Subject: Quarter-turn actuator, 50 mm bore

Hello,

We make pneumatic cylinders and sell them through dealers to builders of packing and assembly machines. Their customers keep asking for a unit that turns a flap, clamp or diverter through a quarter turn. We want a double-acting rack and pinion rotary actuator, about 500 a year. It is a middle-priced product: it must feel solid, but dealers have to win orders on price.

It should be a 50 mm bore unit, like our cylinders. It runs on filtered air, normally at 6 bar, with 1.5 to 10 bar allowed. At 6 bar we need 16.5 N m at the shaft after friction, equal both ways. The swing is 90 degrees, and each end must be adjustable by 5 degrees either way. Both ends are cushioned, and the fitter sets angle and cushioning from outside. Normal piston speed is 100 mm/s.

The shaft must carry 12 kg along its axis and, at rest, 2,500 N sideways at the middle of the key, even with 10 bar applied.

Our couplings and brackets exist already. They need a 19 mm g6 shaft for hubs up to 45 mm long, a 6 x 6 x 35 key and an M6 thread in the shaft's end. The brackets use four M6 screws on 36 x 56 mm round the shaft, and a 41 mm centring ring up to 2.5 mm high on the shaft side. Some customers will bolt the unit down by its opposite face, on a flat plate. Air ports are G1/4. The outside must take our T-slot cylinder switches (5.2 mm mouth, 6.6 x 3.3 mm channel), whichever face is bolted down.

Without the shaft, it must stay within 320 mm long, 105 mm high and 75 mm deep, and weigh no more than 3.5 kg. It works indoors from -20 to 80 °C. Dealers repair what they sell, so seals and shaft must be replaceable with hand tools.

Regards

## Design

**1. Loads that size everything**

A 50 mm piston gives 196 N a bar (π/4 × 50² × 0.1): 1,178 N at 6 bar and 1,963 N at 10. I allow 30 % for friction. A pitch radius of 20 mm then gives 0.7 × 1,178 × 0.020 = 16.5 N m; 18 mm would give only 14.8. At 10 bar, without friction, the teeth and key see 39 N m. A quarter turn takes 31.4 mm of stroke, and 5 degrees of trim takes 1.75 mm.

**2. One rack, a piston at each end**

- A single cylinder with a rod into a gearbox loses area on the rod side. With a 20 mm rod, the return gives 13.9 N m.
- Two racks, one on each side of the pinion, would balance the tooth forces, but two 66 mm caps stacked need 132 mm of height.

So one rack joins two opposed pistons. Only their outer faces see pressure, which makes torque equal both ways. The gear chamber between them is greased and has a G1/8 breather, which lets out air that leaks past the seals.

The shaft lies 21 mm above the bore axis, so the tooth force acts just 1 mm off the pistons' centre line.

**3. Getting a 42 mm pinion into a short block**

The front face belongs to the customer's bracket, so the shaft goes in from the rear. A round 44 mm opening there would cut into the upper tie bolt holes. The swing with both trims is 100 degrees, or 8.9 teeth of 32, plus the overlap in mesh. I keep 11 teeth and cut the rest down to a 27 mm hub. The opening becomes pear-shaped: 22 mm radius below the shaft, 14.2 above.

The teeth are module 1.25 and 20 mm wide. If one tooth carries everything at 10 bar, it bends with about 260 MPa (1,963 / (20 × 1.25 × 0.3)). That calls for case-hardened 16MnCr5 on the shaft and hardened C45 on the rack.

**4. Bearings for 2,500 N on an overhung shaft**

The key's middle lies 48.2 mm ahead of the middle of the front bearing's needles, and the two rows of needles are 38.7 mm apart. With the tooth force at 10 bar added, the front one carries up to 6.7 kN and the rear one 4.2 kN. A common light ball bearing for a 20 mm shaft rates about 5 kN static and is 42 mm across. Drawn cup needle bearings rate 19.6 and 14.6 kN at 26 and 21 mm outside, a static safety of 2.9 and 3.5.

The shaft bends most in the front bearing: 2,500 N × 48.2 mm on 19.99 mm diameter gives 154 MPa. The 17.5 mm relief ahead of it comes close, with 147 MPa before any notch effect. A shim and a hardened washer take the 120 N along the shaft, with 0.1 mm of play.

The front bearing has no seal of its own, as changing that would take a press. Ahead of it the block has 3.7 mm left: too little for a lip seal 4 mm wide, but enough for a 20 x 1.5 O-ring in a 2 mm groove. The shaft squeezes it by 0.2 mm, or 13 %.

**5. Holding the rack against the pinion**

At 10 bar the teeth push the rack away with 715 N (1,963 × tan 20°). If only the pistons' wear rings held it, their 0.15 mm of play would add about 0.3 degrees of backlash. An acetal shoe therefore carries the rack's back and guides its sides. Two M12 dog-point screws in the underside lift the shoe to set the mesh. Their points press on the acetal with about 7 MPa.

**6. Barrels, caps and tie bolts**

If bolts ran right through from cap to cap, the upper two would pass through the shaft's bearings. Each cap therefore has four M6 x 90 bolts into blind threads in the block, 9 mm engaged. Each carries 491 N at 10 bar.

A barrel must hold the 18 mm piston, 34.9 mm of trimmed stroke and 7.5 mm of spigots. At 61.5 mm long it leaves 0.55 mm at each end. Its thinnest wall under pressure, at a switch slot, is 3.8 mm, which gives 7 MPa of hoop stress. Slots on front and rear keep one pair free whichever face is bolted down. A magnet ring in each piston works the switches.

The block is 67 mm deep and the caps 66 mm, so the block alone seats on the plate.

**7. Stopping softly at a set angle**

Over the last 13 mm, a 16 mm nose on the piston enters a floating seal in the cap. The trapped air leaves past a needle. On the return, the seal lifts and lets air round it. At the end of the stroke, the steel head of the piston screw meets a steel adjuster, so nothing strikes the aluminium nose itself. The adjuster's sealed head is wider than its thread, so air cannot blow it out. A screwed guide keeps the needle in too, and comes out with the tie bolts' 5 mm key, where a pressed one would need a puller. A needle backed out against the guide doesn't unscrew it: the guide's thread grips 3.7 mm from the axis, the needle's shoulder rubs at 2.5 mm, and thread locker adds to the grip.

The ports feed through 6 mm holes, where air moves at 7 m/s at the rated piston speed.

**8. Making 500 a year**

- Block and bearing cover: milled 6061-T6, anodised. The volume is small for a casting die, and a cast-iron block would weigh 2.5 kg before boring. The cover's opening and the front bearing seat are cut in one set-up, so the bearings line up.
- Barrels: extruded 6063-T6, faced and fine bored. The profile brings lobes and slots at no machining time; about 62 m a year is needed, plus saw cuts and facing.
- Caps: square 6061-T6 bar, turned, then drilled. One cap serves both ends.
- Shaft: turned, milled and hobbed soft, then hardened and ground on journals and shaft.
- Rack: bright C45 bar, milled; its back is ground after the teeth are hardened.
- Pistons, adjusters, needles, guides and wear rings: turned. Shoe: milled.
- Bought: bearings, seals, magnets, screws, nuts, key, washers and breather.

There are no cables or hoses; the machine supplies valve and fittings.

**9. Assembly and service**

1. Fit out the caps with adjusters, needles, guides and seals, and the pistons with magnets, rings and seals.
2. Press in the bearings and lay the shaft's O-ring in its groove. Fit the breather, first backlash screw, shoe and second screw.
3. Slide in the rack and hold it at mid-stroke with a 3 mm pin through the lower cover screw's hole.
4. Insert the shaft from the rear. It passes only with its teeth down, so it meets the right gap.
5. Draw the pin, fit the cover and set the backlash.
6. Push each piston into its barrel and both onto the block. The barrel centres the piston while its screw is tightened.
7. Add caps and tie bolts, set angle and cushions, test for leaks and fit the key.

For a new shaft, set the unit to mid-stroke and take off key and cover; the tie bolts stay in place. A unit bolted down by its rear face must first come off its plate. With the shaft out, its O-ring is picked out from the front. For a needle's O-ring, let the air out, shut the needle, undo its guide and screw the needle out.

**10. Check against the brief**

- 16.5 N m at 6 bar: to be tested. It is 23.6 without friction, the same both ways, so the target uses up the whole 30 % allowance. If the test shows less, the pitch radius must grow.
- 90 degrees, 5 either way at each end, angle and cushioning set from outside: met. The adjuster can back out 2.3 mm and needs 1.75. Nothing stops it from being wound in too far: after about 6 mm its O-ring leaves its bore and air escapes. A stop against that isn't in the model yet and must be added.
- Speed and cushioning: to be tested. The last 38 or so of the 90 degrees are cushioned, which slows the end of each swing.
- 1.5 to 10 bar: walls and bolts met by calculation, with 7 MPa against a yield of at least 170, and 491 N a bolt against about 5 kN of preload at 6 N m; starting at 1.5 bar and pressure peaks in the cushions to be tested.
- 2,500 N sideways: met, static safety 2.9 at the worse bearing. With a notch factor of about 1.5, the shaft's relief sees 220 MPa, against a yield near 600.
- 12 kg along the shaft: met, 1.8 MPa under the shim.
- Size: met, 291 x 95 x 67 mm with both adjusters backed out.
- Mass: to be weighed; other makers' units of this bore and swing weigh about 3.1 kg.
- Shaft, key, threads, bracket, flat plate and ports: met; the shaft is straight for over 48 mm. The recesses for the bracket's ring (2.5 mm) and the cover's flange (2.8 mm) have no depth to spare, so both need plus-only tolerances, and the flange a minus-only one, for the faces to seat.
- Switches: the slots fit; switching to be tested.
- -20 to 80 °C: to be tested, above all the tie bolts' tension in the cold.
- Repair with hand tools: met. The shaft and all seals come out with keys, a spanner, a screwdriver and a pick. How long the shaft's O-ring lasts is to be tested.
- Price: not costed; the cost of a unit at 500 a year must be worked out before release.

One limit remains: the wear rings allow only 0.15 mm of lift for resetting the backlash later, before the pistons must be centred again.

design.py (build123d, millimetres) builds the pieces and their assembly, and ends with product, the parts list, where each made piece names the folder of its shop programs. Its other words: bodies: what moves as one, the first standing still; joins: how the copies of a body hold; joints: a tree, each at 0 in the pose drawn; flexible: thin and springy; stops: copies that meet at the end of a range; couples: gears, screws, belts and cables; order: each copy with the way it comes from, and how far; show: about six seconds of the product at work; stands: false if it is held, hung or bolted down; mounted: what a wall, door or bench holds; yearly: how many are made in a year; spec: the ratings, loads, sizes and flows of such a product; drives: what moves each axis; tools: tool points with their payload. Part 1 of 2:

FILE: design.py
"""Pneumatic rack and pinion rotary actuator: 50 mm bore, 90 degrees, cushioned, with an angle adjuster at each end."""

from math import acos, cos, degrees, pi, radians, sin, tan

from build123d import *


# Ratings
BORE = 50  # H8
SWING = 90
TRIM = 5  # degrees either way at each stop
WORK_BAR, MOST_BAR = 6, 10
PISTON_SPEED = 100
PAYLOAD_KG = 12
SIDE_LOAD = 2500  # newtons at rest, at the middle of the key; with the tooth force at 10 bar the bearings carry 6.7 and 4.2 kN, a static safety of 2.9 and 3.5

# Threads: major diameter, pitch, tap drill
M4, M5_FINE, M6, M8, M8_FINE, M12 = (4, 0.7, 3.3), (5, 0.5, 4.5), (6, 1, 5), (8, 1.25, 6.8), (8, 1, 7), (12, 1.75, 10.2)
G18, G14 = (9.728, 0.907, 8.8), (13.157, 1.337, 11.8)  # ISO 228 G1/8 and G1/4
DRILL_POINT = 140
EDGE = 0.3  # broken edges and the mouths of holes
LEAD_IN = 0.5
SEAL_LEAD, SEAL_LEAD_ANGLE = 1, 30  # where a seal enters a bore

# Gear block
BLOCK_LENGTH, BLOCK_WIDTH, BLOCK_HEIGHT, BLOCK_RADIUS = 54, 67, 95, 3  # wider than the caps, so that either face seats on a flat plate
BLOCK_END, BLOCK_SIDE = BLOCK_LENGTH / 2, BLOCK_WIDTH / 2
BLOCK_BOTTOM = -BLOCK_SIDE  # heights count from the bore's axis
SHAFT_OFFSET = 21
RECESS_D, RECESS_DEPTH, SHAFT_HOLE_D = 41, 2.5, 20.4
MOUNT_X, MOUNT_Z = 36, 56  # four M6 round the shaft
MOUNT_THREAD, MOUNT_DRILL = 12, 15
SPIGOT_D, BLOCK_SPIGOT = BORE - 0.06, 2.5  # centres the barrel
TIE_PITCH = 52.5
TIE_ENGAGED, TIE_THREAD, TIE_DRILL = 9, 10.5, 12  # all eight are blind
WAY_WIDTH, WAY_TOP, WAY_RADIUS = 22, 12.5, 4.5  # the rack's way through the block
BED_WIDTH, BED_TOP, BED_FLOOR = 27.2, -3, -19.5  # the shoe's bed
CHAMBER_D, CHAMBER_SIDE = 44, WAY_WIDTH / 2  # round the teeth, greased for life
OPENING_BACK, OPENING_CORNER, OPENING_SLOPE = 14.2, 6, 20  # pear-shaped: it passes the toothed sector and leaves the tie bolts their metal
BACKLASH_PITCH, BACKLASH_SCREW = 32, 16  # two M12 under the shoe
DOG_D, DOG_LENGTH, BACKLASH_KEY = 8.5, 3.25, 6  # ISO 4028; at 10 bar the two points press on the acetal with 7 MPa
BREATHER_LENGTH, BREATHER_KEY, BREATHER_THREAD, BREATHER_DRILL, VENT_D = 6, 5, 8, 9.5, 4  # G1/8 filter under the shoe

# Drawn cup needle bearings: shaft, outside, width, needles
FRONT_BEARING, REAR_BEARING = (20, 26, 16, 26), (15, 21, 16, 20)  # HK2016 and HK1516
ROLLER_D, CUP_WALL = 2, 1
CUP_PRESS, CUP_SUNK, CUP_LEAD = 0.03, 0.3, 0.4  # seats R7, as in aluminium
FRONT_SEAT_END, REAR_SEAT_DEPTH = CHAMBER_SIDE + CUP_SUNK + FRONT_BEARING[2], REAR_BEARING[2] + 1
SHAFT_RING, SHAFT_GROOVE_D, SHAFT_GROOVE_WIDTH = (20, 1.5), 22.6, 2  # seals the shaft, in the wall ahead of the front bearing
SHAFT_RING_AT = (FRONT_SEAT_END + BLOCK_SIDE - RECESS_DEPTH) / 2
THRUST_OD, THRUST_THICK, END_PLAY = 28, 1, 0.1  # a DIN 988 shim in front, picked for this play, and an AS1528 washer behind; under 2 MPa at the rated load

# Bearing cover
FLANGE_D, COVER_FLANGE, PLUG_PLAY = 48, 2.8, 0.02  # the plug's play on each side in the opening
COVER_HEIGHT = BLOCK_SIDE - CHAMBER_SIDE - END_PLAY
EAR_PITCH, EAR_RADIUS, COVER_GAP = 53, 6.5, 0.2
COVER_HOLE, COVER_SINK = 4.5, 9.2
COVER_SCREW, COVER_THREAD, COVER_DRILL = 10, 8.5, 10.5
TIMING_D, TIMING_HEIGHT = M4[2], SHAFT_OFFSET - EAR_PITCH / 2  # a setting pin through the lower screw hole holds the rack at mid-stroke
TIMING_DRILL = BLOCK_SIDE - COVER_FLANGE - CHAMBER_SIDE

# Barrel
BARREL_LENGTH = 61.5
TUBE_D, LOBE_D, TIE_HOLE = 58, 10.4, 6.6
BARREL_FLAT = 61  # over the flats and over the ribs
FLUTE_AT, FLUTE_WIDTH, FLUTE_DEPTH = 20.5, 3, 3  # the groove between top flat and lobe
SLOT_AT, SLOT_MOUTH, SLOT_WIDTH, SLOT_DEPTH, RIB = 16, 5.2, 6.6, 3.3, 1.5  # T-slot for drop-in cylinder switches
NOTCH_DEPTH, PROFILE_RADIUS = 1.5, 0.4  # the notch between rib and lobe

# End cap; lengths count outward from the barrel's end
CAP_SIZE, CAP_LENGTH, CAP_RADIUS = 66, 27, 7
CAP_AT = BLOCK_END + BARREL_LENGTH
AXIS_HEIGHT, CAP_TOP = -BLOCK_BOTTOM, CAP_SIZE / 2
BOSS_D, BOSS_LENGTH, BOSS_CHAMFER = 35, 19, 1.5  # on both caps
BOSS_END = CAP_LENGTH + BOSS_LENGTH
TIE_BOLT, TIE_COUNTERBORE = 90, 11
TIE_SEAT = TIE_BOLT - TIE_ENGAGED - BARREL_LENGTH
PORT_AT, PORT_ASIDE = 12.5, 7
PORT_THREAD, PORT_DRILL, FEED_D, FEED_DEPTH = 11, 14, 6, 30
NEEDLE_AT, NEEDLE_ASIDE = 6, -7
CAP_SPIGOT = 5
CAP_RING, CAP_GROOVE_D, CAP_GROOVE_WIDTH = (47, 1.5), 47.6, 2
CUSHION_SEAL_OD, CUSHION_SEAL_WIDTH, CUSHION_GROOVE_AT, CUSHION_GROOVE_WIDTH = 22, 5.2, -3.3, 5.8  # the seal lifts 0.6 off its seat
CUSHION_FLOAT = 0.2  # lets the seal centre itself on the nose
BYPASSES, BYPASS_WIDTH, BYPASS_FLUTE, BYPASS_NOTCH = 8, 3, 0.7, 1  # round the lifted seal, 24 mm2 at their narrowest
MOUTH_D, POCKET_D, POCKET_END = 19, 18, 17.5  # takes the cushion nose
STOP_BORE, STOP_BORE_END = 16, 31.5
BLEED_D, BLEED_HEIGHT = 2, 12.6  # from the cylinder to the needle's chamber

# Cushion needle and its guide; depths count from the cap's top
GUIDE_BORE, GUIDE_HEIGHT, GUIDE_DEPTH, GUIDE_THREAD = 4.1, 4.8, 5, 3.5
GUIDE_PILOT_D, GUIDE_KEY, GUIDE_SOCKET = 6.85, 5, 2.2  # the pilot passes the thread to reach its seat; the key reaches the socket's floor with the needle shut
NEEDLE_FLARE = 0.25  # leads the O-ring into the needle's bore
NEEDLE_BORE, NEEDLE_BORE_DEPTH, NEEDLE_THREAD_DEPTH, CHAMBER_DEPTH = 6, 11, 18.5, 22.5
SEAT_D, SEAT_DEPTH = 3.2, 29  # the needle's seat, which opens into the cushion pocket
NEEDLE_TIP_D, NEEDLE_SHANK_D, NEEDLE_NECK_D, NEEDLE_HEAD_D, NEEDLE_STEM_D = 2.4, 3.8, 4.2, NEEDLE_BORE - 0.1, 3.8
NEEDLE_CONE, NEEDLE_THREAD_FROM, NEEDLE_NECK_FROM, NEEDLE_HEAD_FROM, NEEDLE_STEM_FROM, NEEDLE_LENGTH = 3, 6.5, 12.5, 14.1, 17.5, 22
NEEDLE_RING, NEEDLE_GROOVE_D, NEEDLE_GROOVE_WIDTH = (4, 1), 4.4, 1.3
NEEDLE_RING_AT = (NEEDLE_HEAD_FROM + NEEDLE_STEM_FROM) / 2
NEEDLE_SLOT, NEEDLE_SLOT_DEPTH, NEEDLE_EDGE = 0.8, 1.2, 0.2
NEEDLE_OPEN = 2  # turns from shut
SEAT_HEIGHT = CAP_TOP - CHAMBER_DEPTH - (M5_FINE[2] - SEAT_D) / 2 / tan(radians(DRILL_POINT / 2))
NEEDLE_SHUT = SEAT_HEIGHT - NEEDLE_CONE * (SEAT_D - NEEDLE_TIP_D) / (NEEDLE_SHANK_D - NEEDLE_TIP_D)
NEEDLE_HEIGHT = NEEDLE_SHUT + NEEDLE_OPEN * M5_FINE[1]
NEEDLE_TURNS = (CAP_TOP - GUIDE_DEPTH - NEEDLE_STEM_FROM - NEEDLE_SHUT) / M5_FINE[1]  # until the guide stops it

# Gearing
MODULE, TEETH, SHIFT, PRESSURE_ANGLE, BACKLASH, FACE_WIDTH = 1.25, 32, -0.3, 20, 0.05, 20
PITCH_R, TOOTH_PITCH = MODULE * TEETH / 2, pi * MODULE
TIP_R, ROOT_R, ROOT_WIDTH = PITCH_R + MODULE * (1 + SHIFT), PITCH_R - MODULE * (1.25 - SHIFT), 1.1
STROKE, TRIM_TRAVEL = PITCH_R * radians(SWING), PITCH_R * radians(TRIM)
SECTOR_TEETH = 11  # all that mesh over the swing and both trims; the others are cut down to the hub
SECTOR_AT = -90  # from the keyway; at mid-stroke, as drawn, the sector points straight down
HUB_R, SECTOR_FLANK, SECTOR_RADIUS = 13.5, 105, 6  # each flank leaves the hub at this angle from the sector's middle

# Pinion shaft; lengths count from the middle of the teeth
SHAFT_D, SHAFT_TIP, SHAFT_CHAMFER = 18.99, BLOCK_SIDE + 54, 0.8  # 19 g6
COVE_AT, COVE_RADIUS, COVE_D = 36.5, 2.5, 17.5
FRONT_JOURNAL, REAR_JOURNAL = FRONT_BEARING[0] - 0.01, REAR_BEARING[0] - 0.01  # h6, case-hardened and ground
COLLAR_END, COLLAR_LEAD, REAR_END = 33.5, 1, 27  # the front journal ends in a lead-in for the seal
UNDERCUT, UNDERCUT_WIDTH = 0.2, 2
END_THREAD, END_DRILL, END_SINK = 16, 20, 7.5  # M6
KEY_WIDTH, KEY_LENGTH, KEYWAY_DEPTH, KEY_FROM_TIP = 6, 35, 3.5, 2.5  # DIN 6885 A
KEYWAY_WIDTH = KEY_WIDTH - 0.02  # P9
KEY_AT, KEY_FLOOR = SHAFT_TIP - KEY_FROM_TIP - KEY_LENGTH / 2, SHAFT_D / 2 - KEYWAY_DEPTH

# Piston; lengths count from its inner face
PISTON_D, PISTON_WIDTH, PISTON_LAND = BORE - 0.6, 18, 1.5
LIP_SEAL_ID, LIP_SEAL_WIDTH, LIP_GROOVE_WIDTH = 43, 3.25, 3.5
LIP_GROOVES = (PISTON_LAND, PISTON_WIDTH - PISTON_LAND - LIP_GROOVE_WIDTH)
WEAR_ID, WEAR_OD, WEAR_WIDTH, WEAR_GAP, WEAR_GROOVE_WIDTH = 47, BORE - 0.3, 5.8, 2, 6  # its play lets the shoe lift the rack until the backlash is gone
MAGNET_ID, MAGNET_OD, MAGNET_WIDTH, MAGNET_GROOVE_WIDTH = 35, 46.8, 4, 4.15  # trips the switches in the barrel's slots
NOSE_D, NOSE_LENGTH, NOSE_TAPER, NOSE_TAPER_ANGLE = 16, 20.5, 3, 15
NOSE_END = PISTON_WIDTH + NOSE_LENGTH
PILOT_D, PILOT_LENGTH, PILOT_RADIUS = 12, 4, 0.8
PILOT_FLOAT, PILOT_END_GAP = 0.6, 0.2  # the piston finds the middle of its barrel before its screw is tightened
CENTRE_RING, CENTRE_RING_ROOM, CENTRE_RECESS_D = (8, 1.5), 1.2, 11
PISTON_SCREW, PISTON_ENGAGED, PISTON_HOLE, PISTON_COUNTERBORE = 40, 10, 6.6, 11
PISTON_SEAT = PILOT_LENGTH - PISTON_ENGAGED + PISTON_SCREW
LIP_SQUEEZE, CUSHION_SQUEEZE = 0.3, 0.5  # how far the lips stand out before fitting

# Rack and guide shoe
RACK_SIZE, RACK_RADIUS, RACK_BACK, RACK_GAPS = 20, 1, -12.5, SECTOR_TEETH
RACK_CHAMFER = 0.8  # leads its back and sides into the shoe
RACK_GROUND = 0.2  # off the back, after hardening
RACK_TOP = RACK_BACK - RACK_GROUND + RACK_SIZE
RACK_END = (BLOCK_END + BLOCK_SPIGOT + CAP_AT - CAP_SPIGOT - PISTON_WIDTH) / 2
RACK_LINE = SHAFT_OFFSET - PITCH_R - SHIFT * MODULE
SADDLE_LENGTH, SADDLE_RADIUS = 70, 2.3  # the middle is cut down to the teeth, with 13 mm of room for the cutter at each end of them
RACK_THREAD, RACK_DRILL = 12, 15
SHOE_LENGTH, SHOE_WIDTH, SHOE_FLOOR, SHOE_FLANK, SHOE_CHAMFER = 52, BED_WIDTH - 0.2, 6, 5, 3
SHOE_SLOT, SHOE_LEAD = RACK_SIZE + 0.2, 1
DOG_SEAT_D, DOG_SEAT_DEPTH = DOG_D + 0.1, 2
SHOE_AT = RACK_BACK - SHOE_FLOOR

# Angle adjuster; lengths count from its stop face
ADJUSTER_LENGTH, SOCKET_SIZE = 40.5, 4
SOCKET_DEPTH, SOCKET_DRILL_D, SOCKET_DRILL = 4, 4, 5.5
STOP_D, STOP_LENGTH, NECK_D, NECK_WIDTH, THREAD_CHAMFER = STOP_BORE - 0.1, 14.5, 6.3, 2.65, 0.8
STOP_RING, STOP_RING_AT, STOP_GROOVE_D, STOP_GROOVE_WIDTH = (12, 2), 10, 12.8, 2.65
WASHER, NUT = (8.4, 16, 1.6), (13, 4)  # ISO 7089 and ISO 4035, M8

# Screw heads: diameter, height, key
M6_HEAD, M4_HEAD = (10, 6, 5), (8.96, 2.48, 2.5)
STOP_AT = RACK_END + PISTON_SEAT + M6_HEAD[1] + STROKE / 2
CUSHION_TRAVEL = RACK_END + NOSE_END + STROKE / 2 - CAP_AT  # while the nose runs in its seal

TIE_PLACES = [(y * TIE_PITCH / 2, z * TIE_PITCH / 2) for y, z in ((-1, -1), (1, -1), (1, 1), (-1, 1))]
MOUNT_PLACES = [(x * MOUNT_X / 2, SHAFT_OFFSET + z * MOUNT_Z / 2) for x, z in ((-1, -1), (1, -1), (1, 1), (-1, 1))]
SEAL_FLARE, CUP_FLARE = (lead * tan(radians(SEAL_LEAD_ANGLE)) for lead in (SEAL_LEAD, CUP_LEAD))


def half_section(points):
    """The half section of a round piece from (radius, height) corners, to be revolved about Z."""
    with BuildSketch(Plane.XZ) as section:
        with BuildLine():
            Polyline(*points, close=True)
        make_face()
    return section.sketch


def groove(d, outer_d, start, width):
    """The section of a ring groove between two diameters."""
    return half_section([(d / 2, start), (outer_d / 2, start), (outer_d / 2, start + width), (d / 2, start + width)])


def drilling(*steps, mouth=EDGE):
    """What a hole takes away below z = 0: (diameter, depth) steps, a chamfered mouth and the last drill's point."""
    points, top = [(0, 0), (steps[0][0] / 2 + mouth, 0)], mouth
    for d, depth in steps:
        points += [(d / 2, -top)] * bool(top) + [(d / 2, -depth)]
        top = depth
    points.append((0, -top - steps[-1][0] / 2 / tan(radians(DRILL_POINT / 2))))
    with BuildPart() as hole:
        revolve(half_section(points), Axis.Z)
    return hole.part


def tapping(thread, depth, drilled, mouth=EDGE):
    return drilling((thread[0], depth), (thread[2], drilled), mouth=mouth)


def cup_seat(bearing, depth):
    """What the seat of a drawn cup takes away below z = 0, with its lead-in."""
    r = (bearing[1] - CUP_PRESS) / 2
    with BuildPart() as seat:
        revolve(half_section([(0, 0), (r + CUP_FLARE, 0), (r, -CUP_LEAD), (r, -depth), (0, -depth)]), Axis.Z)
    return seat.part


def facing(origin, normal):
    return Plane(origin, z_dir=normal).location


def hexagon_socket(size, at):
    with BuildSketch(Plane.XY.offset(at)) as socket:
        RegularPolygon(size / 2, 6, major_radius=False)
    return socket.sketch


def flange_path(offset):
    """The cover's flange, a round body with two ears along X: corners counter-clockwise, with the radius of the arc that ends there."""
    body, ear, angle = FLANGE_D / 2 + offset, EAR_RADIUS + offset, acos((FLANGE_D - 2 * EAR_RADIUS) / EAR_PITCH)
    body_x, body_y, ear_x, ear_y = body * cos(angle), body * sin(angle), EAR_PITCH / 2 + ear * cos(angle), ear * sin(angle)
    return [(0, -body), (body_x, -body_y, body), (ear_x, -ear_y), (ear_x, ear_y, ear), (body_x, body_y), (-body_x, body_y, body),
            (-ear_x, ear_y), (-ear_x, -ear_y, ear), (-body_x, -body_y), (0, -body, body)]


def polar(radius, angle, centre=(0, 0)):
    return centre[0] + radius * cos(radians(angle)), centre[1] + radius * sin(radians(angle))


def opening_path(offset):
    """The block's rear opening, counter-clockwise, with its wide end toward -X."""
    back, wide, corner = OPENING_BACK + offset, CHAMBER_D / 2 + offset, OPENING_CORNER + offset
    side = 90 - OPENING_SLOPE
    turn = side + degrees(acos((back - corner) / (wide - corner)))
    return [(back, 0), (*polar(back, side), back), polar(corner, side, polar(wide - corner, turn)), (*polar(wide, turn), corner), (*polar(wide, -turn), wide),
            (*polar(corner, -side, polar(wide - corner, -turn)), corner), polar(back, -side), (back, 0, back)]


def sector_path(offset):
    """Counter-clockwise round the back of the pinion's hub, from the gap behind one end tooth to that behind the other."""
    hub, radius = HUB_R + offset, SECTOR_RADIUS - offset
    foot = (ROOT_R**2 - HUB_R**2) ** 0.5
    flanks = []
    for way in (1, -1):
        normal = SECTOR_AT + way * SECTOR_FLANK
        root = polar(foot, normal - way * 90, polar(hub, normal))
        flanks.append((polar(radius, normal - way * 120, polar(radius, normal, root)), root, polar(hub, normal)))
    (start, first_root, first_hub), (end, last_root, last_hub) = flanks
    return [start, (*first_root, -radius), first_hub, (*last_hub, hub), last_root, (*end, -radius)]


def outline(path):
    """The face inside a path of corners; a third number is the radius of the arc that ends there, negative if it turns clockwise."""
    with BuildSketch() as face:
        with BuildLine():
            for start, (x, y, *radius) in zip(path, path[1:]):
                if radius:
                    RadiusArc(start[:2], (x, y), -radius[0])
                else:
                    Line(start[:2], (x, y))
        make_face()
    return face.sketch


def make_gear_block():
    front = Plane((0, -BLOCK_SIDE, SHAFT_OFFSET), x_dir=(1, 0, 0), z_dir=(0, -1, 0))
    rear = Plane((0, BLOCK_SIDE, SHAFT_OFFSET), x_dir=(0, 0, 1), z_dir=(0, 1, 0))
    with BuildPart() as block:
        with BuildSketch(Plane.YZ):
            with Locations((0, BLOCK_BOTTOM + BLOCK_HEIGHT / 2)):
                RectangleRounded(BLOCK_WIDTH, BLOCK_HEIGHT, BLOCK_RADIUS)
        extrude(amount=BLOCK_END, both=True)
        # spigots for the barrels
        with BuildSketch(Plane.YZ):
            Circle(SPIGOT_D / 2)
        extrude(amount=BLOCK_END + BLOCK_SPIGOT, both=True)
        # the rack's way and the shoe's bed
        with BuildSketch(Plane.YZ):
            with Locations((0, BED_FLOOR)):
                RectangleRounded(WAY_WIDTH, WAY_TOP - BED_FLOOR, WAY_RADIUS, align=(Align.CENTER, Align.MIN))
                RectangleRounded(BED_WIDTH, BED_TOP - BED_FLOOR, WAY_RADIUS, align=(Align.CENTER, Align.MIN))
        extrude(amount=BLOCK_LENGTH, both=True, mode=Mode.SUBTRACT)
        rims = block.edges().group_by(Axis.X)
        chamfer(rims[0] + rims[-1], EDGE)
        # centring recess in front
        with BuildSketch(front):
            Circle(RECESS_D / 2)
        extrude(amount=-RECESS_DEPTH, mode=Mode.SUBTRACT)
        # the cover's recess, and the opening through which the pinion goes in
        with BuildSketch(rear):
            add(outline(flange_path(COVER_GAP)))
        extrude(amount=-COVER_FLANGE, mode=Mode.SUBTRACT)
        with BuildSketch(rear):
            add(outline(opening_path(0)))
        extrude(amount=-BLOCK_SIDE, mode=Mode.SUBTRACT)
        faces = block.faces().filter_by(Axis.Y).sort_by(Axis.Y)
        chamfer([edge for face in (faces[0], faces[-2], faces[-1]) for edge in face.inner_wires()[0].edges()], EDGE)
        # gear chamber, the front bearing's seat and the groove for the shaft's O-ring
        with BuildSketch(Plane.XZ):
            with Locations((0, SHAFT_OFFSET)):
                Circle(CHAMBER_D / 2)
        extrude(amount=CHAMBER_SIDE, both=True, mode=Mode.SUBTRACT)
        with Locations(rear.offset(-BLOCK_SIDE - CHAMBER_SIDE)):
            add(cup_seat(FRONT_BEARING, FRONT_SEAT_END - CHAMBER_SIDE), mode=Mode.SUBTRACT)
            add(drilling((SHAFT_HOLE_D, BLOCK_SIDE), mouth=0), mode=Mode.SUBTRACT)
            with Locations((0, 0, CHAMBER_SIDE - SHAFT_RING_AT)):
                Cylinder(SHAFT_GROOVE_D / 2, SHAFT_GROOVE_WIDTH, mode=Mode.SUBTRACT)
        # cover screws; the lower hole runs on to the rack for the setting pin
        with Locations(rear.offset(-COVER_FLANGE)):
            with Locations((EAR_PITCH / 2, 0)):
                add(tapping(M4, COVER_THREAD, COVER_DRILL), mode=Mode.SUBTRACT)
            with Locations((-EAR_PITCH / 2, 0)):
                add(tapping(M4, COVER_THREAD, TIMING_DRILL), mode=Mode.SUBTRACT)
        # mounting holes in front, and the same behind
        with Locations(*[facing((x, side * BLOCK_SIDE, z), (0, side, 0)) for side in (-1, 1) for x, z in MOUNT_PLACES]):
            add(tapping(M6, MOUNT_THREAD, MOUNT_DRILL), mode=Mode.SUBTRACT)
        # tie bolt holes
        with Locations(*[facing((end * BLOCK_END, y, z), (end, 0, 0)) for end in (-1, 1) for y, z in TIE_PLACES]):
            add(tapping(M6, TIE_THREAD, TIE_DRILL), mode=Mode.SUBTRACT)
        # backlash screws and breather
        floor = BED_FLOOR - BLOCK_BOTTOM
        with Locations(*[facing((end * BACKLASH_PITCH / 2, 0, BLOCK_BOTTOM), (0, 0, -1)) for end in (-1, 1)]):
            add(drilling((M12[0], floor + 1)), mode=Mode.SUBTRACT)
        with Locations(facing((0, 0, BLOCK_BOTTOM), (0, 0, -1))):
            add(tapping(G18, BREATHER_THREAD, BREATHER_DRILL), mode=Mode.SUBTRACT)
            add(drilling((VENT_D, floor + 1)), mode=Mode.SUBTRACT)
    return block.part


def barrel_profile(bore=BORE):
    """The extruded section: a tube with four lobes, flat above and below, with two switch slots on each side."""
    flat, lobe = BARREL_FLAT / 2, TIE_PITCH / 2
    with BuildSketch() as quarter:
        Circle(TUBE_D / 2)
        # flat, lobe and ribs
        Rectangle(FLUTE_AT, flat, align=Align.MIN)
        Rectangle(lobe, flat - FLUTE_DEPTH + FLUTE_WIDTH / 4, align=Align.MIN)
        with Locations((lobe, lobe)):
            Circle(LOBE_D / 2)
        with Locations((0, SLOT_AT)):
            Rectangle(flat - NOTCH_DEPTH, lobe - SLOT_AT, align=Align.MIN)
            Rectangle(flat, SLOT_WIDTH + 2 * RIB, align=(Align.MIN, Align.CENTER))
        fillet(quarter.vertices().filter_by_position(Axis.X, lobe, flat + RIB).filter_by_position(Axis.Y, RIB, lobe - RIB), PROFILE_RADIUS)
        # flute and switch slot
        with Locations((FLUTE_AT, flat)):
            SlotOverall(2 * FLUTE_DEPTH, FLUTE_WIDTH, rotation=90, mode=Mode.SUBTRACT)
        fillet(quarter.vertices().sort_by_distance((FLUTE_AT - FLUTE_WIDTH / 2, flat))[0], PROFILE_RADIUS)
        with Locations((flat - RIB, SLOT_AT)):
            RectangleRounded(SLOT_DEPTH, SLOT_WIDTH, PROFILE_RADIUS, align=(Align.MAX, Align.CENTER), mode=Mode.SUBTRACT)
            Rectangle(2 * SLOT_DEPTH, SLOT_MOUTH, mode=Mode.SUBTRACT)
        Rectangle(CAP_SIZE, CAP_SIZE, align=Align.MIN, mode=Mode.INTERSECT)
    with BuildSketch() as profile:
        add(quarter.sketch)
        mirror(about=Plane.YZ)
        mirror(about=Plane.XZ)
        Circle(bore / 2, mode=Mode.SUBTRACT)
        with Locations(*TIE_PLACES):
            Circle(TIE_HOLE / 2, mode=Mode.SUBTRACT)
    return profile.sketch


def make_barrel():
    r = BORE / 2
    with BuildPart() as barrel:
        extrude(barrel_profile(), BARREL_LENGTH, dir=(0, 0, 1))
        # lead-ins for the seals
        revolve(half_section([(0, 0), (r + SEAL_FLARE, 0), (r, SEAL_LEAD), (r, BARREL_LENGTH - SEAL_LEAD), (r + SEAL_FLARE, BARREL_LENGTH), (0, BARREL_LENGTH)]), Axis.Z, mode=Mode.SUBTRACT)
    return barrel.part


def cap_bore():
    """From the spigot's face inward: the cushion pocket and the adjuster's bore."""
    mouth, pocket, stop, seat = MOUTH_D / 2, POCKET_D / 2, STOP_BORE / 2, CUSHION_GROOVE_AT + CUSHION_GROOVE_WIDTH
    return [(mouth + LEAD_IN, -CAP_SPIGOT), (mouth, LEAD_IN - CAP_SPIGOT), (mouth, seat), (pocket, seat), (pocket, POCKET_END),
            (stop + SEAL_FLARE, POCKET_END), (stop, POCKET_END + SEAL_LEAD), (stop, STOP_BORE_END)]


def make_end_cap():
    """Its axis is Z, outward from the barrel; the port opens toward +Y."""
    with BuildPart() as cap:
        with BuildSketch():
            RectangleRounded(CAP_SIZE, CAP_SIZE, CAP_RADIUS)
        extrude(amount=CAP_LENGTH)
        # boss and spigot
        with BuildSketch(Plane.XY.offset(CAP_LENGTH)):
            Circle(BOSS_D / 2)
        extrude(amount=BOSS_LENGTH)
        chamfer(cap.edges().sort_by(Axis.Z)[-1], BOSS_CHAMFER)
        with BuildSketch():
            Circle(SPIGOT_D / 2)
        extrude(amount=-CAP_SPIGOT)
        chamfer(cap.edges().sort_by(Axis.Z)[0], LEAD_IN)
        revolve(groove(CAP_GROOVE_D, BORE, -(CAP_SPIGOT + CAP_GROOVE_WIDTH) / 2, CAP_GROOVE_WIDTH), Axis.Z, mode=Mode.SUBTRACT)
        # cushion pocket, adjuster's bore and thread
        thread = M8[0] / 2
        revolve(half_section([(0, -CAP_SPIGOT), *cap_bore(), (thread, STOP_BORE_END), (thread, BOSS_END - EDGE), (thread + EDGE, BOSS_END), (0, BOSS_END)]), Axis.Z, mode=Mode.SUBTRACT)
        revolve(groove(STOP_BORE, CUSHION_SEAL_OD, CUSHION_GROOVE_AT, CUSHION_GROOVE_WIDTH), Axis.Z, mode=Mode.SUBTRACT)
        # tie bolts
        with Locations(*[(x, y, CAP_LENGTH) for x, y in TIE_PLACES]):
            add(drilling((TIE_COUNTERBORE, CAP_LENGTH - TIE_SEAT), (TIE_HOLE, CAP_LENGTH + 1)), mode=Mode.SUBTRACT)
        # G1/4 port and its feed into the pocket
        with Locations(facing((PORT_ASIDE, CAP_TOP, PORT_AT), (0, 1, 0))):
            add(tapping(G14, PORT_THREAD, PORT_DRILL, mouth=0), mode=Mode.SUBTRACT)
            add(drilling((FEED_D, FEED_DEPTH)), mode=Mode.SUBTRACT)
        # the needle's bore and seat, and the bleed hole that leads to it
        with Locations(facing((NEEDLE_ASIDE, CAP_TOP, NEEDLE_AT), (0, 1, 0))):
            add(drilling((M8_FINE[0], GUIDE_THREAD), (M8_FINE[2], GUIDE_DEPTH), (NEEDLE_BORE, NEEDLE_BORE_DEPTH), (M5_FINE[0], NEEDLE_THREAD_DEPTH), (M5_FINE[2], CHAMBER_DEPTH), mouth=NEEDLE_EDGE), mode=Mode.SUBTRACT)
            add(drilling((SEAT_D, SEAT_DEPTH), mouth=0), mode=Mode.SUBTRACT)
            with Locations((0, 0, -GUIDE_DEPTH)):
                Cone(NEEDLE_BORE / 2, NEEDLE_BORE / 2 + NEEDLE_FLARE, NEEDLE_FLARE / SEAL_FLARE * SEAL_LEAD, align=(Align.CENTER, Align.CENTER, Align.MAX), mode=Mode.SUBTRACT)
        with Locations(facing((NEEDLE_ASIDE, BLEED_HEIGHT, -CAP_SPIGOT), (0, 0, -1))):
            add(drilling((BLEED_D, CAP_SPIGOT + NEEDLE_AT), mouth=0), mode=Mode.SUBTRACT)
    return cap.part


def flank(radius):
    """The point of the involute at this radius, on the upper side of a gap that lies on the X axis."""
    involute = lambda angle: tan(angle) - angle
    pressure = radians(PRESSURE_ANGLE)
    gap = MODULE * (pi / 2 - 2 * SHIFT * tan(pressure)) + BACKLASH
    angle = gap / 2 / PITCH_R - involute(pressure) + involute(acos(min(1, PITCH_R * cos(pressure) / radius)))
    return radius * cos(angle), radius * sin(angle)


def make_pinion_shaft():
    """Its axis is Z, toward the tip; the keyway faces +X, the middle tooth -Y."""
    side, front, rear, shaft = FACE_WIDTH / 2, FRONT_JOURNAL / 2, REAR_JOURNAL / 2, SHAFT_D / 2
    base = PITCH_R * cos(radians(PRESSURE_ANGLE))
    blank = [(TIP_R - LEAD_IN, -side), (TIP_R, LEAD_IN - side), (TIP_R, side - LEAD_IN), (TIP_R - LEAD_IN, side)]
    collar = [(front, side), (front, COLLAR_END), (front - EDGE, COLLAR_END + COLLAR_LEAD), (front - EDGE, COVE_AT)]
    back = sector_path(0)
    with BuildSketch() as gap:
        with BuildLine():
            involute = Spline(*[flank(base + (TIP_R + EDGE - base) * k / 6) for k in range(7)])
            Polyline((ROOT_R, 0), (ROOT_R, ROOT_WIDTH / 2), involute @ 0)
            Line(involute @ 1, ((involute @ 1).X, 0))
            mirror(about=Plane.XZ)
        make_face()
    with BuildPart() as pinion:
        revolve(half_section([(0, -REAR_END), (rear - LEAD_IN, -REAR_END), (rear, LEAD_IN - REAR_END), (rear, -side), *blank, *collar, (shaft, COVE_AT),
                              (shaft, SHAFT_TIP - SHAFT_CHAMFER), (shaft - SHAFT_CHAMFER, SHAFT_TIP), (0, SHAFT_TIP)]), Axis.Z)
        # run-outs for the grinding wheel
        for d, start in ((FRONT_JOURNAL, side), (REAR_JOURNAL, -side - UNDERCUT_WIDTH)):
            revolve(groove(d - 2 * UNDERCUT, THRUST_OD, start, UNDERCUT_WIDTH), Axis.Z, mode=Mode.SUBTRACT)
        with Locations((0, 0, COVE_AT)):
            Torus(COVE_D / 2 + COVE_RADIUS, COVE_RADIUS, mode=Mode.SUBTRACT)
        # the hub's back, and the teeth of the sector
        with BuildSketch():
            add(outline([*back, *[polar(2 * TIP_R, SECTOR_AT + angle) for angle in (-90, -150, 150, 90)], back[0]]))
        extrude(amount=side, both=True, mode=Mode.SUBTRACT)
        with BuildSketch():
            with PolarLocations(0, SECTOR_TEETH + 1, SECTOR_AT - SECTOR_TEETH * 180 / TEETH, (SECTOR_TEETH + 1) * 360 / TEETH):
                add(gap.sketch)
        extrude(amount=FACE_WIDTH, both=True, mode=Mode.SUBTRACT)
        # keyway and tapped end
        with BuildSketch(Plane.YZ.offset(KEY_FLOOR)):
            with Locations((0, KEY_AT)):
                SlotOverall(KEY_LENGTH, KEYWAY_WIDTH, rotation=90)
        extrude(amount=KEY_WIDTH, mode=Mode.SUBTRACT)
        with Locations((0, 0, SHAFT_TIP)):
            add(tapping(M6, END_THREAD, END_DRILL, mouth=(END_SINK - M6[0]) / 2), mode=Mode.SUBTRACT)
    return pinion.part


def make_rack():
    """Its origin lies on the bore's axis, under the middle gap."""
    slope, tips = tan(radians(PRESSURE_ANGLE)), RACK_LINE + MODULE
    gap = TOOTH_PITCH / 2 + BACKLASH
    with BuildPart() as rack:
        with BuildSketch(Plane.YZ):
            with Locations((0, RACK_TOP - RACK_SIZE / 2)):
                RectangleRounded(RACK_SIZE, RACK_SIZE, RACK_RADIUS)
        extrude(amount=RACK_END, both=True)
        split(bisect_by=Plane.XY.offset(RACK_BACK), keep=Keep.TOP)
        # lead-ins on back and sides
        for plane, width, middle in ((Plane.XY, RACK_SIZE, 0), (Plane.XZ, 2 * RACK_SIZE, RACK_BACK + RACK_SIZE)):
            with BuildSketch(plane) as lead:
                with Locations((0, middle)):
                    Rectangle(2 * RACK_END, width)
                chamfer(lead.vertices(), RACK_CHAMFER)
            extrude(amount=RACK_SIZE, both=True, mode=Mode.INTERSECT)
        # pilots for the pistons
        with BuildSketch(Plane.YZ):
            Circle(PILOT_D / 2)
        extrude(amount=RACK_END + PILOT_LENGTH, both=True)
        rims = rack.edges().group_by(Axis.X)
        chamfer(rims[0] + rims[-1], EDGE)
        fillet([edge for edge in rack.edges().filter_by(GeomType.CIRCLE) if abs(edge.radius - PILOT_D / 2) < EDGE / 2 and abs(edge.center().X) < RACK_END + EDGE], PILOT_RADIUS)
        # saddle and teeth
        with BuildSketch(Plane.XZ):
            with Locations((0, tips)):
                RectangleRounded(SADDLE_LENGTH, RACK_SIZE, SADDLE_RADIUS, align=(Align.CENTER, Align.MIN))
                with GridLocations(TOOTH_PITCH, 0, RACK_GAPS, 1):
                    Trapezoid(gap + 2 * MODULE * slope, 2.25 * MODULE, 90 - PRESSURE_ANGLE, rotation=180, align=(Align.CENTER, Align.MIN))
        extrude(amount=RACK_SIZE, both=True, mode=Mode.SUBTRACT)
        with Locations(*[facing((end * (RACK_END + PILOT_LENGTH), 0, 0), (end, 0, 0)) for end in (-1, 1)]):
            add(tapping(M6, RACK_THREAD, RACK_DRILL), mode=Mode.SUBTRACT)
        # for the setting pin
        with Locations(facing((0, RACK_SIZE / 2, TIMING_HEIGHT), (0, 1, 0))):
            add(drilling((TIMING_D, RACK_SIZE + 1)), mode=Mode.SUBTRACT)
    return rack.part


def piston_outline():
    """From the tip of the cushion nose to the inner face."""
    nose, body = NOSE_D / 2, PISTON_D / 2
    return [(nose - NOSE_TAPER * tan(radians(NOSE_TAPER_ANGLE)), NOSE_END), (nose, NOSE_END - NOSE_TAPER), (nose, PISTON_WIDTH),
            (body - EDGE, PISTON_WIDTH), (body, PISTON_WIDTH - EDGE), (body, EDGE), (body - EDGE, 0)]


def piston_grooves():
    """Diameter, start and width: two for lip seals, one for the wear ring, and the magnet's under it."""
    return [*[(LIP_SEAL_ID, start, LIP_GROOVE_WIDTH) for start in LIP_GROOVES],
            (WEAR_ID, (PISTON_WIDTH - WEAR_GROOVE_WIDTH) / 2, WEAR_GROOVE_WIDTH), (MAGNET_ID, (PISTON_WIDTH - MAGNET_GROOVE_WIDTH) / 2, MAGNET_GROOVE_WIDTH)]


def piston_socket():
    """Takes the rack's pilot."""
    r = (PILOT_D + PILOT_FLOAT) / 2
    return [(r + PILOT_RADIUS, 0), (r, PILOT_RADIUS), (r, PILOT_LENGTH + PILOT_END_GAP)]


def make_piston():
    with BuildPart() as piston:
        revolve(half_section([(0, NOSE_END), *piston_outline(), *piston_socket(), (0, PILOT_LENGTH + PILOT_END_GAP)]), Axis.Z)
        # recess for the centre O-ring
        Cylinder(CENTRE_RECESS_D / 2, PILOT_LENGTH + CENTRE_RING_ROOM, align=(Align.CENTER, Align.CENTER, Align.MIN), mode=Mode.SUBTRACT)
        for d, start, width in piston_grooves():
            revolve(groove(d, BORE, start, width), Axis.Z, mode=Mode.SUBTRACT)
        with Locations((0, 0, NOSE_END)):
            CounterBoreHole(PISTON_HOLE / 2, PISTON_COUNTERBORE / 2, NOSE_END - PISTON_SEAT)
    return piston.part


def make_wear_ring():
    with BuildPart() as ring:
        with BuildSketch():
            Circle(WEAR_OD / 2)
            Circle(WEAR_ID / 2, mode=Mode.SUBTRACT)
            Rectangle(WEAR_GAP, BORE, align=(Align.CENTER, Align.MIN), mode=Mode.SUBTRACT)
        extrude(amount=WEAR_WIDTH)
    return ring.part


def make_guide_shoe():
    """It slides in over the point of the first backlash screw, until the end of the slot stops it with the second seat over its screw."""
    with BuildPart() as shoe:
        Box(SHOE_LENGTH, SHOE_WIDTH, SHOE_FLOOR + SHOE_FLANK, align=(Align.CENTER, Align.CENTER, Align.MIN))
        chamfer(shoe.edges().filter_by(Axis.X).group_by(Axis.Z)[0], SHOE_CHAMFER)
        # lead-ins
        with BuildSketch() as plan:
            Rectangle(SHOE_LENGTH, SHOE_WIDTH)
            chamfer(plan.vertices(), SHOE_LEAD)
        extrude(amount=SHOE_FLOOR + SHOE_FLANK, mode=Mode.INTERSECT)
        with BuildSketch(Plane.XY.offset(SHOE_FLOOR)):
            Rectangle(SHOE_LENGTH, SHOE_SLOT)
        extrude(amount=SHOE_FLANK, mode=Mode.SUBTRACT)
        # seats for the screws' points
        with BuildSketch():
            with Locations((-BACKLASH_PITCH, 0)):
                SlotCenterToCenter(BACKLASH_PITCH, DOG_SEAT_D)
            with Locations((BACKLASH_PITCH / 2, 0)):
                Circle(DOG_SEAT_D / 2)
        extrude(amount=DOG_SEAT_DEPTH, mode=Mode.SUBTRACT)
    return shoe.part


def make_bearing_cover():
    """Its outer face lies on z = 0; its plug fills the block's opening, which centres and clocks it, and carries the rear bearing."""
    with BuildPart() as cover:
        extrude(outline(flange_path(0)), COVER_FLANGE, dir=(0, 0, 1))
        extrude(outline(opening_path(-PLUG_PLAY)), COVER_HEIGHT, dir=(0, 0, 1))
        chamfer(cover.edges().group_by(Axis.Z)[-1], LEAD_IN)
        with Locations((0, 0, COVER_HEIGHT)):
            add(cup_seat(REAR_BEARING, REAR_SEAT_DEPTH), mode=Mode.SUBTRACT)
        with Locations(*[facing((end * EAR_PITCH / 2, 0, 0), (0, 0, -1)) for end in (-1, 1)]):
            CounterSinkHole(COVER_HOLE / 2, COVER_SINK / 2, counter_sink_angle=90)
    return cover.part


def adjuster_outline():
    """From the socket end to the stop face."""
    stem, head = M8[0] / 2, STOP_D / 2
    return [(stem - THREAD_CHAMFER, ADJUSTER_LENGTH), (stem, ADJUSTER_LENGTH - THREAD_CHAMFER), (stem, STOP_LENGTH),
            (head - LEAD_IN, STOP_LENGTH), (head, STOP_LENGTH - LEAD_IN), (head, LEAD_IN), (head - LEAD_IN, 0)]


def adjuster_grooves():
    """Diameter, start and width: the thread's relief and the O-ring's groove."""
    return [(NECK_D, STOP_LENGTH, NECK_WIDTH), (STOP_GROOVE_D, STOP_RING_AT - STOP_GROOVE_WIDTH / 2, STOP_GROOVE_WIDTH)]


def make_adjuster():
    with BuildPart() as adjuster:
        revolve(half_section([(0, ADJUSTER_LENGTH), *adjuster_outline(), (0, 0)]), Axis.Z)
        for d, start, width in adjuster_grooves():
            revolve(groove(d, STOP_BORE, start, width), Axis.Z, mode=Mode.SUBTRACT)
        with Locations((0, 0, ADJUSTER_LENGTH)):
            add(drilling((SOCKET_DRILL_D, SOCKET_DRILL), mouth=0), mode=Mode.SUBTRACT)
        extrude(hexagon_socket(SOCKET_SIZE, ADJUSTER_LENGTH), -SOCKET_DEPTH, mode=Mode.SUBTRACT)
    return adjuster.part


def needle_outline():
    """From the tip to the slotted end."""
    shank, thread, head, stem = NEEDLE_SHANK_D / 2, M5_FINE[0] / 2, NEEDLE_HEAD_D / 2, NEEDLE_STEM_D / 2
    return [(NEEDLE_TIP_D / 2, 0), (shank, NEEDLE_CONE), (shank, NEEDLE_THREAD_FROM), (thread, NEEDLE_THREAD_FROM + thread - shank), (thread, NEEDLE_HEAD_FROM),
            (head - NEEDLE_EDGE, NEEDLE_HEAD_FROM), (head, NEEDLE_HEAD_FROM + NEEDLE_EDGE), (head, NEEDLE_STEM_FROM),
            (stem, NEEDLE_STEM_FROM), (stem, NEEDLE_LENGTH - NEEDLE_EDGE), (stem - NEEDLE_EDGE, NEEDLE_LENGTH)]


def needle_grooves():
    """Diameter, start and width: the thread's relief and the O-ring's groove."""
    return [(NEEDLE_NECK_D, NEEDLE_NECK_FROM, NEEDLE_HEAD_FROM - NEEDLE_NECK_FROM), (NEEDLE_GROOVE_D, NEEDLE_RING_AT - NEEDLE_GROOVE_WIDTH / 2, NEEDLE_GROOVE_WIDTH)]


def make_cushion_needle():
    with BuildPart() as needle:
        revolve(half_section([(0, 0), *needle_outline(), (0, NEEDLE_LENGTH)]), Axis.Z)
        for d, start, width in needle_grooves():
            revolve(groove(d, NEEDLE_BORE, start, width), Axis.Z, mode=Mode.SUBTRACT)
        with BuildSketch(Plane.XY.offset(NEEDLE_LENGTH)):
            Rectangle(NEEDLE_BORE, NEEDLE_SLOT)
        extrude(amount=-NEEDLE_SLOT_DEPTH, mode=Mode.SUBTRACT)
    return needle.part


def make_needle_guide():
    """Screwed down on its pilot; it keeps the needle from being screwed out under pressure."""
    r, pilot, start = M8_FINE[0] / 2, GUIDE_PILOT_D / 2, GUIDE_DEPTH - GUIDE_THREAD
    with BuildPart() as guide:
        revolve(half_section([(0, 0), (pilot, 0), (pilot, start), (r, start + r - pilot), (r, GUIDE_HEIGHT - NEEDLE_EDGE), (r - NEEDLE_EDGE, GUIDE_HEIGHT), (0, GUIDE_HEIGHT)]), Axis.Z)
        Hole(GUIDE_BORE / 2)
        extrude(hexagon_socket(GUIDE_KEY, GUIDE_HEIGHT), -GUIDE_SOCKET, mode=Mode.SUBTRACT)
    return guide.part


# Bought parts


def make_ring(bore, outer_d, width):
    with BuildPart() as ring:
        revolve(groove(bore, outer_d, 0, width), Axis.Z)
    return ring.part


def make_bearing_cup(bearing):
    bore, outer_d, width, _ = bearing
    with BuildPart() as cup:
        revolve(groove(bore + 0.4 * ROLLER_D, outer_d, 0, width), Axis.Z)
        fillet(cup.edges().filter_by(GeomType.CIRCLE).group_by(SortBy.RADIUS)[-1], 0.8 * CUP_WALL)
        revolve(groove(bore, outer_d - 2 * CUP_WALL, CUP_WALL, width - 2 * CUP_WALL), Axis.Z, mode=Mode.SUBTRACT)
    return cup.part


def make_bearing_needles(bearing):
    """Needles and cage, as they lie in their cup."""
    bore, _, width, count = bearing
    room = width - 2 * CUP_WALL
    with BuildPart() as needles:
        revolve(groove(bore + 0.6 * ROLLER_D, bore + 1.5 * ROLLER_D, CUP_WALL + 0.1, room - 0.2), Axis.Z)
        with Locations((0, 0, CUP_WALL + room / 2)):
            with PolarLocations((bore + ROLLER_D) / 2, count):
                Cylinder(ROLLER_D / 2 - 0.01, room - 0.7 * ROLLER_D)
    return needles.part


def make_o_ring(bore, cord):
    with BuildPart() as ring:
        Torus((bore + cord) / 2, cord / 2)
    return ring.part


def make_piston_seal():
    """A U-cup with its heel on z = 0 and its lips toward +z, drawn free."""
    inner, outer, width = LIP_SEAL_ID / 2, BORE / 2, LIP_SEAL_WIDTH
    middle, wall = (inner + outer) / 2, (outer - inner) / 4
    with BuildPart() as seal:
        revolve(half_section([(inner, 0), (outer - LIP_SQUEEZE, 0), (outer - LIP_SQUEEZE, width / 3), (outer + LIP_SQUEEZE, width - LEAD_IN), (outer - wall, width),
                              (middle, width / 2), (inner + wall, width), (inner - LIP_SQUEEZE, width - LEAD_IN), (inner, width / 3)]), Axis.Z)
    return seal.part


def make_cushion_seal():
    """A floating ring, heel on z = 0, its lip drawn free. Cushion air seats heel and lip; air from the port lifts the heel off its seat and passes round the ring."""
    inner, outer, width = NOSE_D / 2, CUSHION_SEAL_OD / 2 - CUSHION_FLOAT, CUSHION_SEAL_WIDTH
    lip = width / 5
    with BuildPart() as seal:
        revolve(half_section([(inner + lip / 2, 0), (outer, 0), (outer, width), (inner + 2 * lip, width), (inner + 1.5 * lip, width - lip), (inner + lip / 2, width),
                              (inner - CUSHION_SQUEEZE, width - lip)]), Axis.Z)
        # flutes along the outside, and notches across the front rim
        for depth, start in ((BYPASS_FLUTE, 0), (1.5 * lip, width - BYPASS_NOTCH)):
            with BuildSketch(Plane.XY.offset(start)):
                with PolarLocations(outer, BYPASSES):
                    Rectangle(2 * depth, BYPASS_WIDTH)
            extrude(amount=width, mode=Mode.SUBTRACT)
    return seal.part


def make_magnet_ring():
    with BuildPart() as magnet:
        with BuildSketch():
            Circle(MAGNET_OD / 2)
            Circle(MAGNET_ID / 2, mode=Mode.SUBTRACT)
            Rectangle(LEAD_IN, BORE, align=(Align.CENTER, Align.MAX), mode=Mode.SUBTRACT)
        extrude(amount=MAGNET_WIDTH)
    return magnet.part


def make_cap_screw(length):
    head, height, key = M6_HEAD
    r = M6[0] / 2
    with BuildPart() as screw:
        revolve(half_section([(0, -length), (r - LEAD_IN, -length), (r, LEAD_IN - length), (r, 0), (head / 2, 0), (head / 2, height - LEAD_IN), (head / 2 - LEAD_IN, height), (0, height)]), Axis.Z)
        extrude(hexagon_socket(key, height), -height / 2, mode=Mode.SUBTRACT)
    return screw.part


def make_cover_screw():
    head, height, key = M4_HEAD
    r = M4[0] / 2
    with BuildPart() as screw:
        revolve(half_section([(0, -COVER_SCREW), (r - EDGE, -COVER_SCREW), (r, EDGE - COVER_SCREW), (r, -height), (head / 2, 0), (0, 0)]), Axis.Z)
        extrude(hexagon_socket(key, 0), -0.7 * height, mode=Mode.SUBTRACT)
    return screw.part


def make_backlash_screw():
    """Its dog point ends on z = 0."""
    r, dog = M12[0] / 2, DOG_D / 2
    with BuildPart() as screw:
        revolve(half_section([(0, 0), (dog - EDGE / 2, 0), (dog, -EDGE / 2), (dog, -DOG_LENGTH), (r - 1, -DOG_LENGTH), (r, -DOG_LENGTH - 1),
                              (r, 1 - BACKLASH_SCREW), (r - 1, -BACKLASH_SCREW), (0, -BACKLASH_SCREW)]), Axis.Z)
        extrude(hexagon_socket(BACKLASH_KEY, -BACKLASH_SCREW), BACKLASH_KEY, mode=Mode.SUBTRACT)
    return screw.part


def make_breather():
    """Porous throughout; its outer face lies on z = 0."""
    with BuildPart() as plug:
        Cylinder(G18[0] / 2, BREATHER_LENGTH, align=(Align.CENTER, Align.CENTER, Align.MIN))
        chamfer(plug.edges().filter_by(GeomType.CIRCLE), LEAD_IN)
        extrude(hexagon_socket(BREATHER_KEY, 0), BREATHER_LENGTH / 2, mode=Mode.SUBTRACT)
    return plug.part


def make_locknut():
    size, height = NUT
    bevel = tan(radians(30))
    with BuildPart() as nut:
        extrude(hexagon_socket(size, 0), height)
        revolve(half_section([(M8[0] / 2, 0), (size / 2, 0), (size / 2 + height / 2 / bevel, height / 2), (size / 2, height), (M8[0] / 2, height)]), Axis.Z, mode=Mode.INTERSECT)
    return nut.part


def make_key():
    with BuildPart() as key:
        with BuildSketch():
            SlotOverall(KEY_LENGTH, KEY_WIDTH)
        extrude(amount=KEY_WIDTH)
        rims = key.edges().group_by(Axis.Z)
        chamfer(rims[0] + rims[-1], EDGE)
    return key.part


# Places. Copy 1 of each pair is at the near end (-x), copy 2 at the far end.
ENDS = (-1, 1)
SHAFT_HEIGHT = AXIS_HEIGHT + SHAFT_OFFSET


def outward(end, distance):
    """On the bore's axis, Z pointing away from the block and Y up."""
    return Plane((end * distance, 0, AXIS_HEIGHT), x_dir=(0, end, 0), z_dir=(end, 0, 0)).location


def on_piston(end, distance):
    return outward(end, RACK_END + distance)


def on_shaft(distance):
    """On the shaft's axis, Z pointing to its tip and Y up."""
    return Location((0, -distance, SHAFT_HEIGHT), (90, 0, 0))


def needle_point(end, height):
    return (end * (CAP_AT + NEEDLE_AT), end * NEEDLE_ASIDE, AXIS_HEIGHT + height)

if __name__ == "__main__":
    barrel, end_cap, piston, wear_ring, adjuster = make_barrel(), make_end_cap(), make_piston(), make_wear_ring(), make_adjuster()
    needle, needle_guide, magnet, locknut, washer = make_cushion_needle(), make_needle_guide(), make_magnet_ring(), make_locknut(), make_ring(*WASHER)
    piston_seal, cushion_seal = make_piston_seal(), make_cushion_seal()
    tie_bolt, piston_screw, cover_screw, backlash_screw = make_cap_screw(TIE_BOLT), make_cap_screw(PISTON_SCREW), make_cover_screw(), make_backlash_screw()
    cap_ring, centre_ring, stop_ring, needle_ring = (make_o_ring(*size) for size in (CAP_RING, CENTRE_RING, STOP_RING, NEEDLE_RING))
    turned_over = Rotation(180, 0, 0)
    front_bearing, rear_bearing = on_shaft(CHAMBER_SIDE + CUP_SUNK), on_shaft(COVER_HEIGHT - BLOCK_SIDE - CUP_SUNK) * turned_over
    screw_sunk = (COVER_SINK - M4_HEAD[0]) / 2
    assembly = Compound(children=[
        Location((0, 0, AXIS_HEIGHT)) * make_gear_block(),  # Gear block-1
        *[outward(end, BLOCK_END) * barrel for end in ENDS],  # Barrel
        *[outward(end, CAP_AT) * end_cap for end in ENDS],  # End cap
        *[outward(end, CAP_AT + TIE_SEAT) * Location(place) * tie_bolt for end in ENDS for place in TIE_PLACES],  # Tie bolt
        *[outward(end, CAP_AT - CAP_SPIGOT / 2) * cap_ring for end in ENDS],  # Cap O-ring
        *[outward(end, CAP_AT + CUSHION_GROOVE_AT + CUSHION_GROOVE_WIDTH) * turned_over * cushion_seal for end in ENDS],  # Cushion seal
        *[Location(needle_point(end, NEEDLE_HEIGHT)) * needle for end in ENDS],  # Cushion needle
        *[Location(needle_point(end, NEEDLE_HEIGHT + NEEDLE_RING_AT)) * needle_ring for end in ENDS],  # Needle O-ring
        *[Location(needle_point(end, CAP_TOP - GUIDE_DEPTH)) * needle_guide for end in ENDS],  # Needle guide
        *[outward(end, STOP_AT) * adjuster for end in ENDS],  # Adjuster
        *[outward(end, STOP_AT + STOP_RING_AT) * stop_ring for end in ENDS],  # Adjuster O-ring
        *[outward(end, CAP_AT + BOSS_END) * washer for end in ENDS],  # Washer
        *[outward(end, CAP_AT + BOSS_END + WASHER[2]) * Rotation(0, 0, 30) * locknut for end in ENDS],  # Locknut
        on_shaft(0) * make_pinion_shaft(),  # Pinion shaft-1
        on_shaft(KEY_AT) * Location((KEY_FLOOR, 0, 0), (0, 90, 0)) * make_key(),  # Key-1
        front_bearing * make_bearing_cup(FRONT_BEARING),  # Front bearing cup-1
        front_bearing * make_bearing_needles(FRONT_BEARING),  # Front bearing needles-1
        on_shaft(SHAFT_RING_AT) * make_o_ring(*SHAFT_RING),  # Shaft O-ring-1
        rear_bearing * make_bearing_cup(REAR_BEARING),  # Rear bearing cup-1
        rear_bearing * make_bearing_needles(REAR_BEARING),  # Rear bearing needles-1
        on_shaft(FACE_WIDTH / 2) * make_ring(FRONT_BEARING[0], THRUST_OD, THRUST_THICK),  # Shim-1
        on_shaft(-FACE_WIDTH / 2) * turned_over * make_ring(REAR_BEARING[0], THRUST_OD, THRUST_THICK),  # Thrust washer-1
        on_shaft(-BLOCK_SIDE) * Rotation(0, 0, 90) * make_bearing_cover(),  # Bearing cover-1
        *[on_shaft(screw_sunk - BLOCK_SIDE) * Location((0, end * EAR_PITCH / 2)) * turned_over * cover_screw for end in ENDS],  # Cover screw
        Location((0, 0, AXIS_HEIGHT)) * make_rack(),  # Rack-1
        Location((0, 0, AXIS_HEIGHT + SHOE_AT)) * make_guide_shoe(),  # Guide shoe-1
        *[Location((end * BACKLASH_PITCH / 2, 0, AXIS_HEIGHT + SHOE_AT + DOG_SEAT_DEPTH)) * backlash_screw for end in ENDS],  # Backlash screw
        Location((0, 0, LEAD_IN)) * make_breather(),  # Breather-1
        *[on_piston(end, 0) * piston for end in ENDS],  # Piston
        *[on_piston(end, PISTON_SEAT) * piston_screw for end in ENDS],  # Piston screw
        *[on_piston(end, PILOT_LENGTH + CENTRE_RING_ROOM / 2) * centre_ring for end in ENDS],  # Piston O-ring
        *[on_piston(end, start) * piston_seal for end in ENDS for start in LIP_GROOVES],  # Piston seal
        *[on_piston(end, (PISTON_WIDTH - MAGNET_WIDTH) / 2) * magnet for end in ENDS],  # Magnet ring
        *[on_piston(end, (PISTON_WIDTH - WEAR_WIDTH) / 2) * wear_ring for end in ENDS],  # Wear ring
    ])


def copies(name, *numbers):
    return [f"{name}-{n}" for n in numbers]


def o_ring(size):
    return {"bought": f"ORING {size[0]}x{size[1]}", "material": "rubber NBR"}


def thread(size, start, end, male=False):
    return {"male": male, "d": size[0], "pitch": size[1], "from": start, "to": end}


def cap_steps(n, end):
    """A cap is fitted out on the bench."""
    inside, outside, up = [-end, 0, 0], [end, 0, 0], [0, 0, 1]
    return [{"group": f"adjuster {n}", "steps": [{"put": [f"Adjuster-{n}"]}, {"put": [f"Adjuster O-ring-{n}"], "from": inside, "travel": 15}]},
            {"group": f"needle {n}", "steps": [{"put": [f"Cushion needle-{n}"]}, {"put": [f"Needle O-ring-{n}"], "from": up, "travel": 10}]},
            {"group": f"cap {n}", "steps": [
                {"put": [f"End cap-{n}"]},
                {"put": [f"@adjuster {n}"], "from": inside, "travel": 65},
                {"put": [f"Washer-{n}"], "from": outside, "travel": 12},
                {"put": [f"Locknut-{n}"], "from": outside, "travel": 12},
                {"put": [f"@needle {n}"], "from": up, "travel": 28},
                {"put": [f"Needle guide-{n}"], "from": up, "travel": 8},
                {"put": [f"Cushion seal-{n}"], "from": inside, "travel": 12},  # folded to pass the mouth, not pushed in straight
                {"put": [f"Cap O-ring-{n}"], "from": inside, "travel": 6}]}]


def piston_steps(n, end):
    inside, outside = [-end, 0, 0], [end, 0, 0]
    return {"group": f"piston {n}", "steps": [
        {"put": [f"Piston-{n}"]},
        {"put": [f"Magnet ring-{n}"], "from": inside, "travel": 15},
        {"put": [f"Wear ring-{n}"], "from": inside, "travel": 15},
        {"put": [f"Piston seal-{2 * n - 1}"], "from": inside, "travel": 8},
        {"put": [f"Piston seal-{2 * n}"], "from": outside, "travel": 28},
        {"put": [f"Piston O-ring-{n}"], "from": inside, "travel": 8}]}


def cylinder_steps(n, end):
    """The piston is held by its nose and pushed into the barrel's outer end, the heels of its seals first.
    The barrel then carries it onto the rack's pilot, and keeps it in the middle of the bore while its screw is tightened."""
    outside = [end, 0, 0]
    return [{"group": f"cylinder {n}", "steps": [{"put": [f"Barrel-{n}"]}, {"put": [f"@piston {n}"], "from": outside, "travel": 65}]},
            {"put": [f"@cylinder {n}"], "from": outside, "travel": 50},
            {"put": [f"Piston screw-{n}"], "from": outside, "travel": 70},
            {"put": [f"@cap {n}"], "from": outside, "travel": 30},
            {"put": copies("Tie bolt", *range(4 * n - 3, 4 * n + 1)), "from": outside, "travel": 120}]


def setting_joints(n, end, side):
    """What a fitter sets at one end: the stop, its locknut and the cushion needle."""
    at, turn = [end * STOP_AT, 0, AXIS_HEIGHT], 360 * TRIM_TRAVEL / M8[1]  # the rated trim; nothing stops the adjuster there
    return [{"name": f"{side} trim", "type": "screw", "on": "body", "moves": f"{side} adjuster", "at": at, "axis": [end, 0, 0], "pitch": M8[1], "range": [-turn, turn],
             "after": {f"{side} lock": turn}, "holds_by": [f"Locknut-{n}", f"Washer-{n}"]},
            {"name": f"{side} lock", "type": "screw", "on": f"{side} adjuster", "moves": f"{side} locknut", "at": at, "axis": [end, 0, 0], "pitch": M8[1],
             "range": [0, 360 * (STOP_AT + ADJUSTER_LENGTH - CAP_AT - BOSS_END - WASHER[2]) / M8[1]], "comes_out": True},
            {"name": f"{side} cushion", "type": "screw", "on": "body", "moves": f"{side} needle", "at": list(needle_point(end, CAP_TOP)), "axis": [0, 0, 1], "pitch": M5_FINE[1],
             "range": [-360 * NEEDLE_OPEN, 360 * (NEEDLE_TURNS - NEEDLE_OPEN)], "holds_by": [f"Needle O-ring-{n}", f"End cap-{n}"]}]


PAIRS = ((1, -1, "near"), (2, 1, "far"))
NEWTONS_A_BAR = pi / 4 * BORE**2 / 10
FRONT, REAR, BELOW = [0, -1, 0], [0, 1, 0], [0, 0, -1]
FRONT_UNIT = "drawn cup needle bearing HK2016, 20 x 26 x 16, C0 19.6 kN"
REAR_UNIT = "drawn cup needle bearing HK1516, 15 x 21 x 16, C0 14.6 kN"

# Supply: filtered air at 1.5 to 10 bar through the two G1/4 ports, from the machine's 5/2 valve and dump valve.
# There are no electrics. Air at the near port turns the key up, air at the far port turns it down.
# Tie bolts take 6 N m, piston screws 4 and needle guides 0.5. With the cover off, the shaft draws out to the rear; with the backlash screws out, the shoe slides out.
product = {
    "name": "Pneumatic rack and pinion rotary actuator",
    "yearly": 500,
    "pieces": {
        "Gear block": {"folder": "gear_block", "material": "aluminium 6061-T6", "finish": "bright anodised aluminium"},
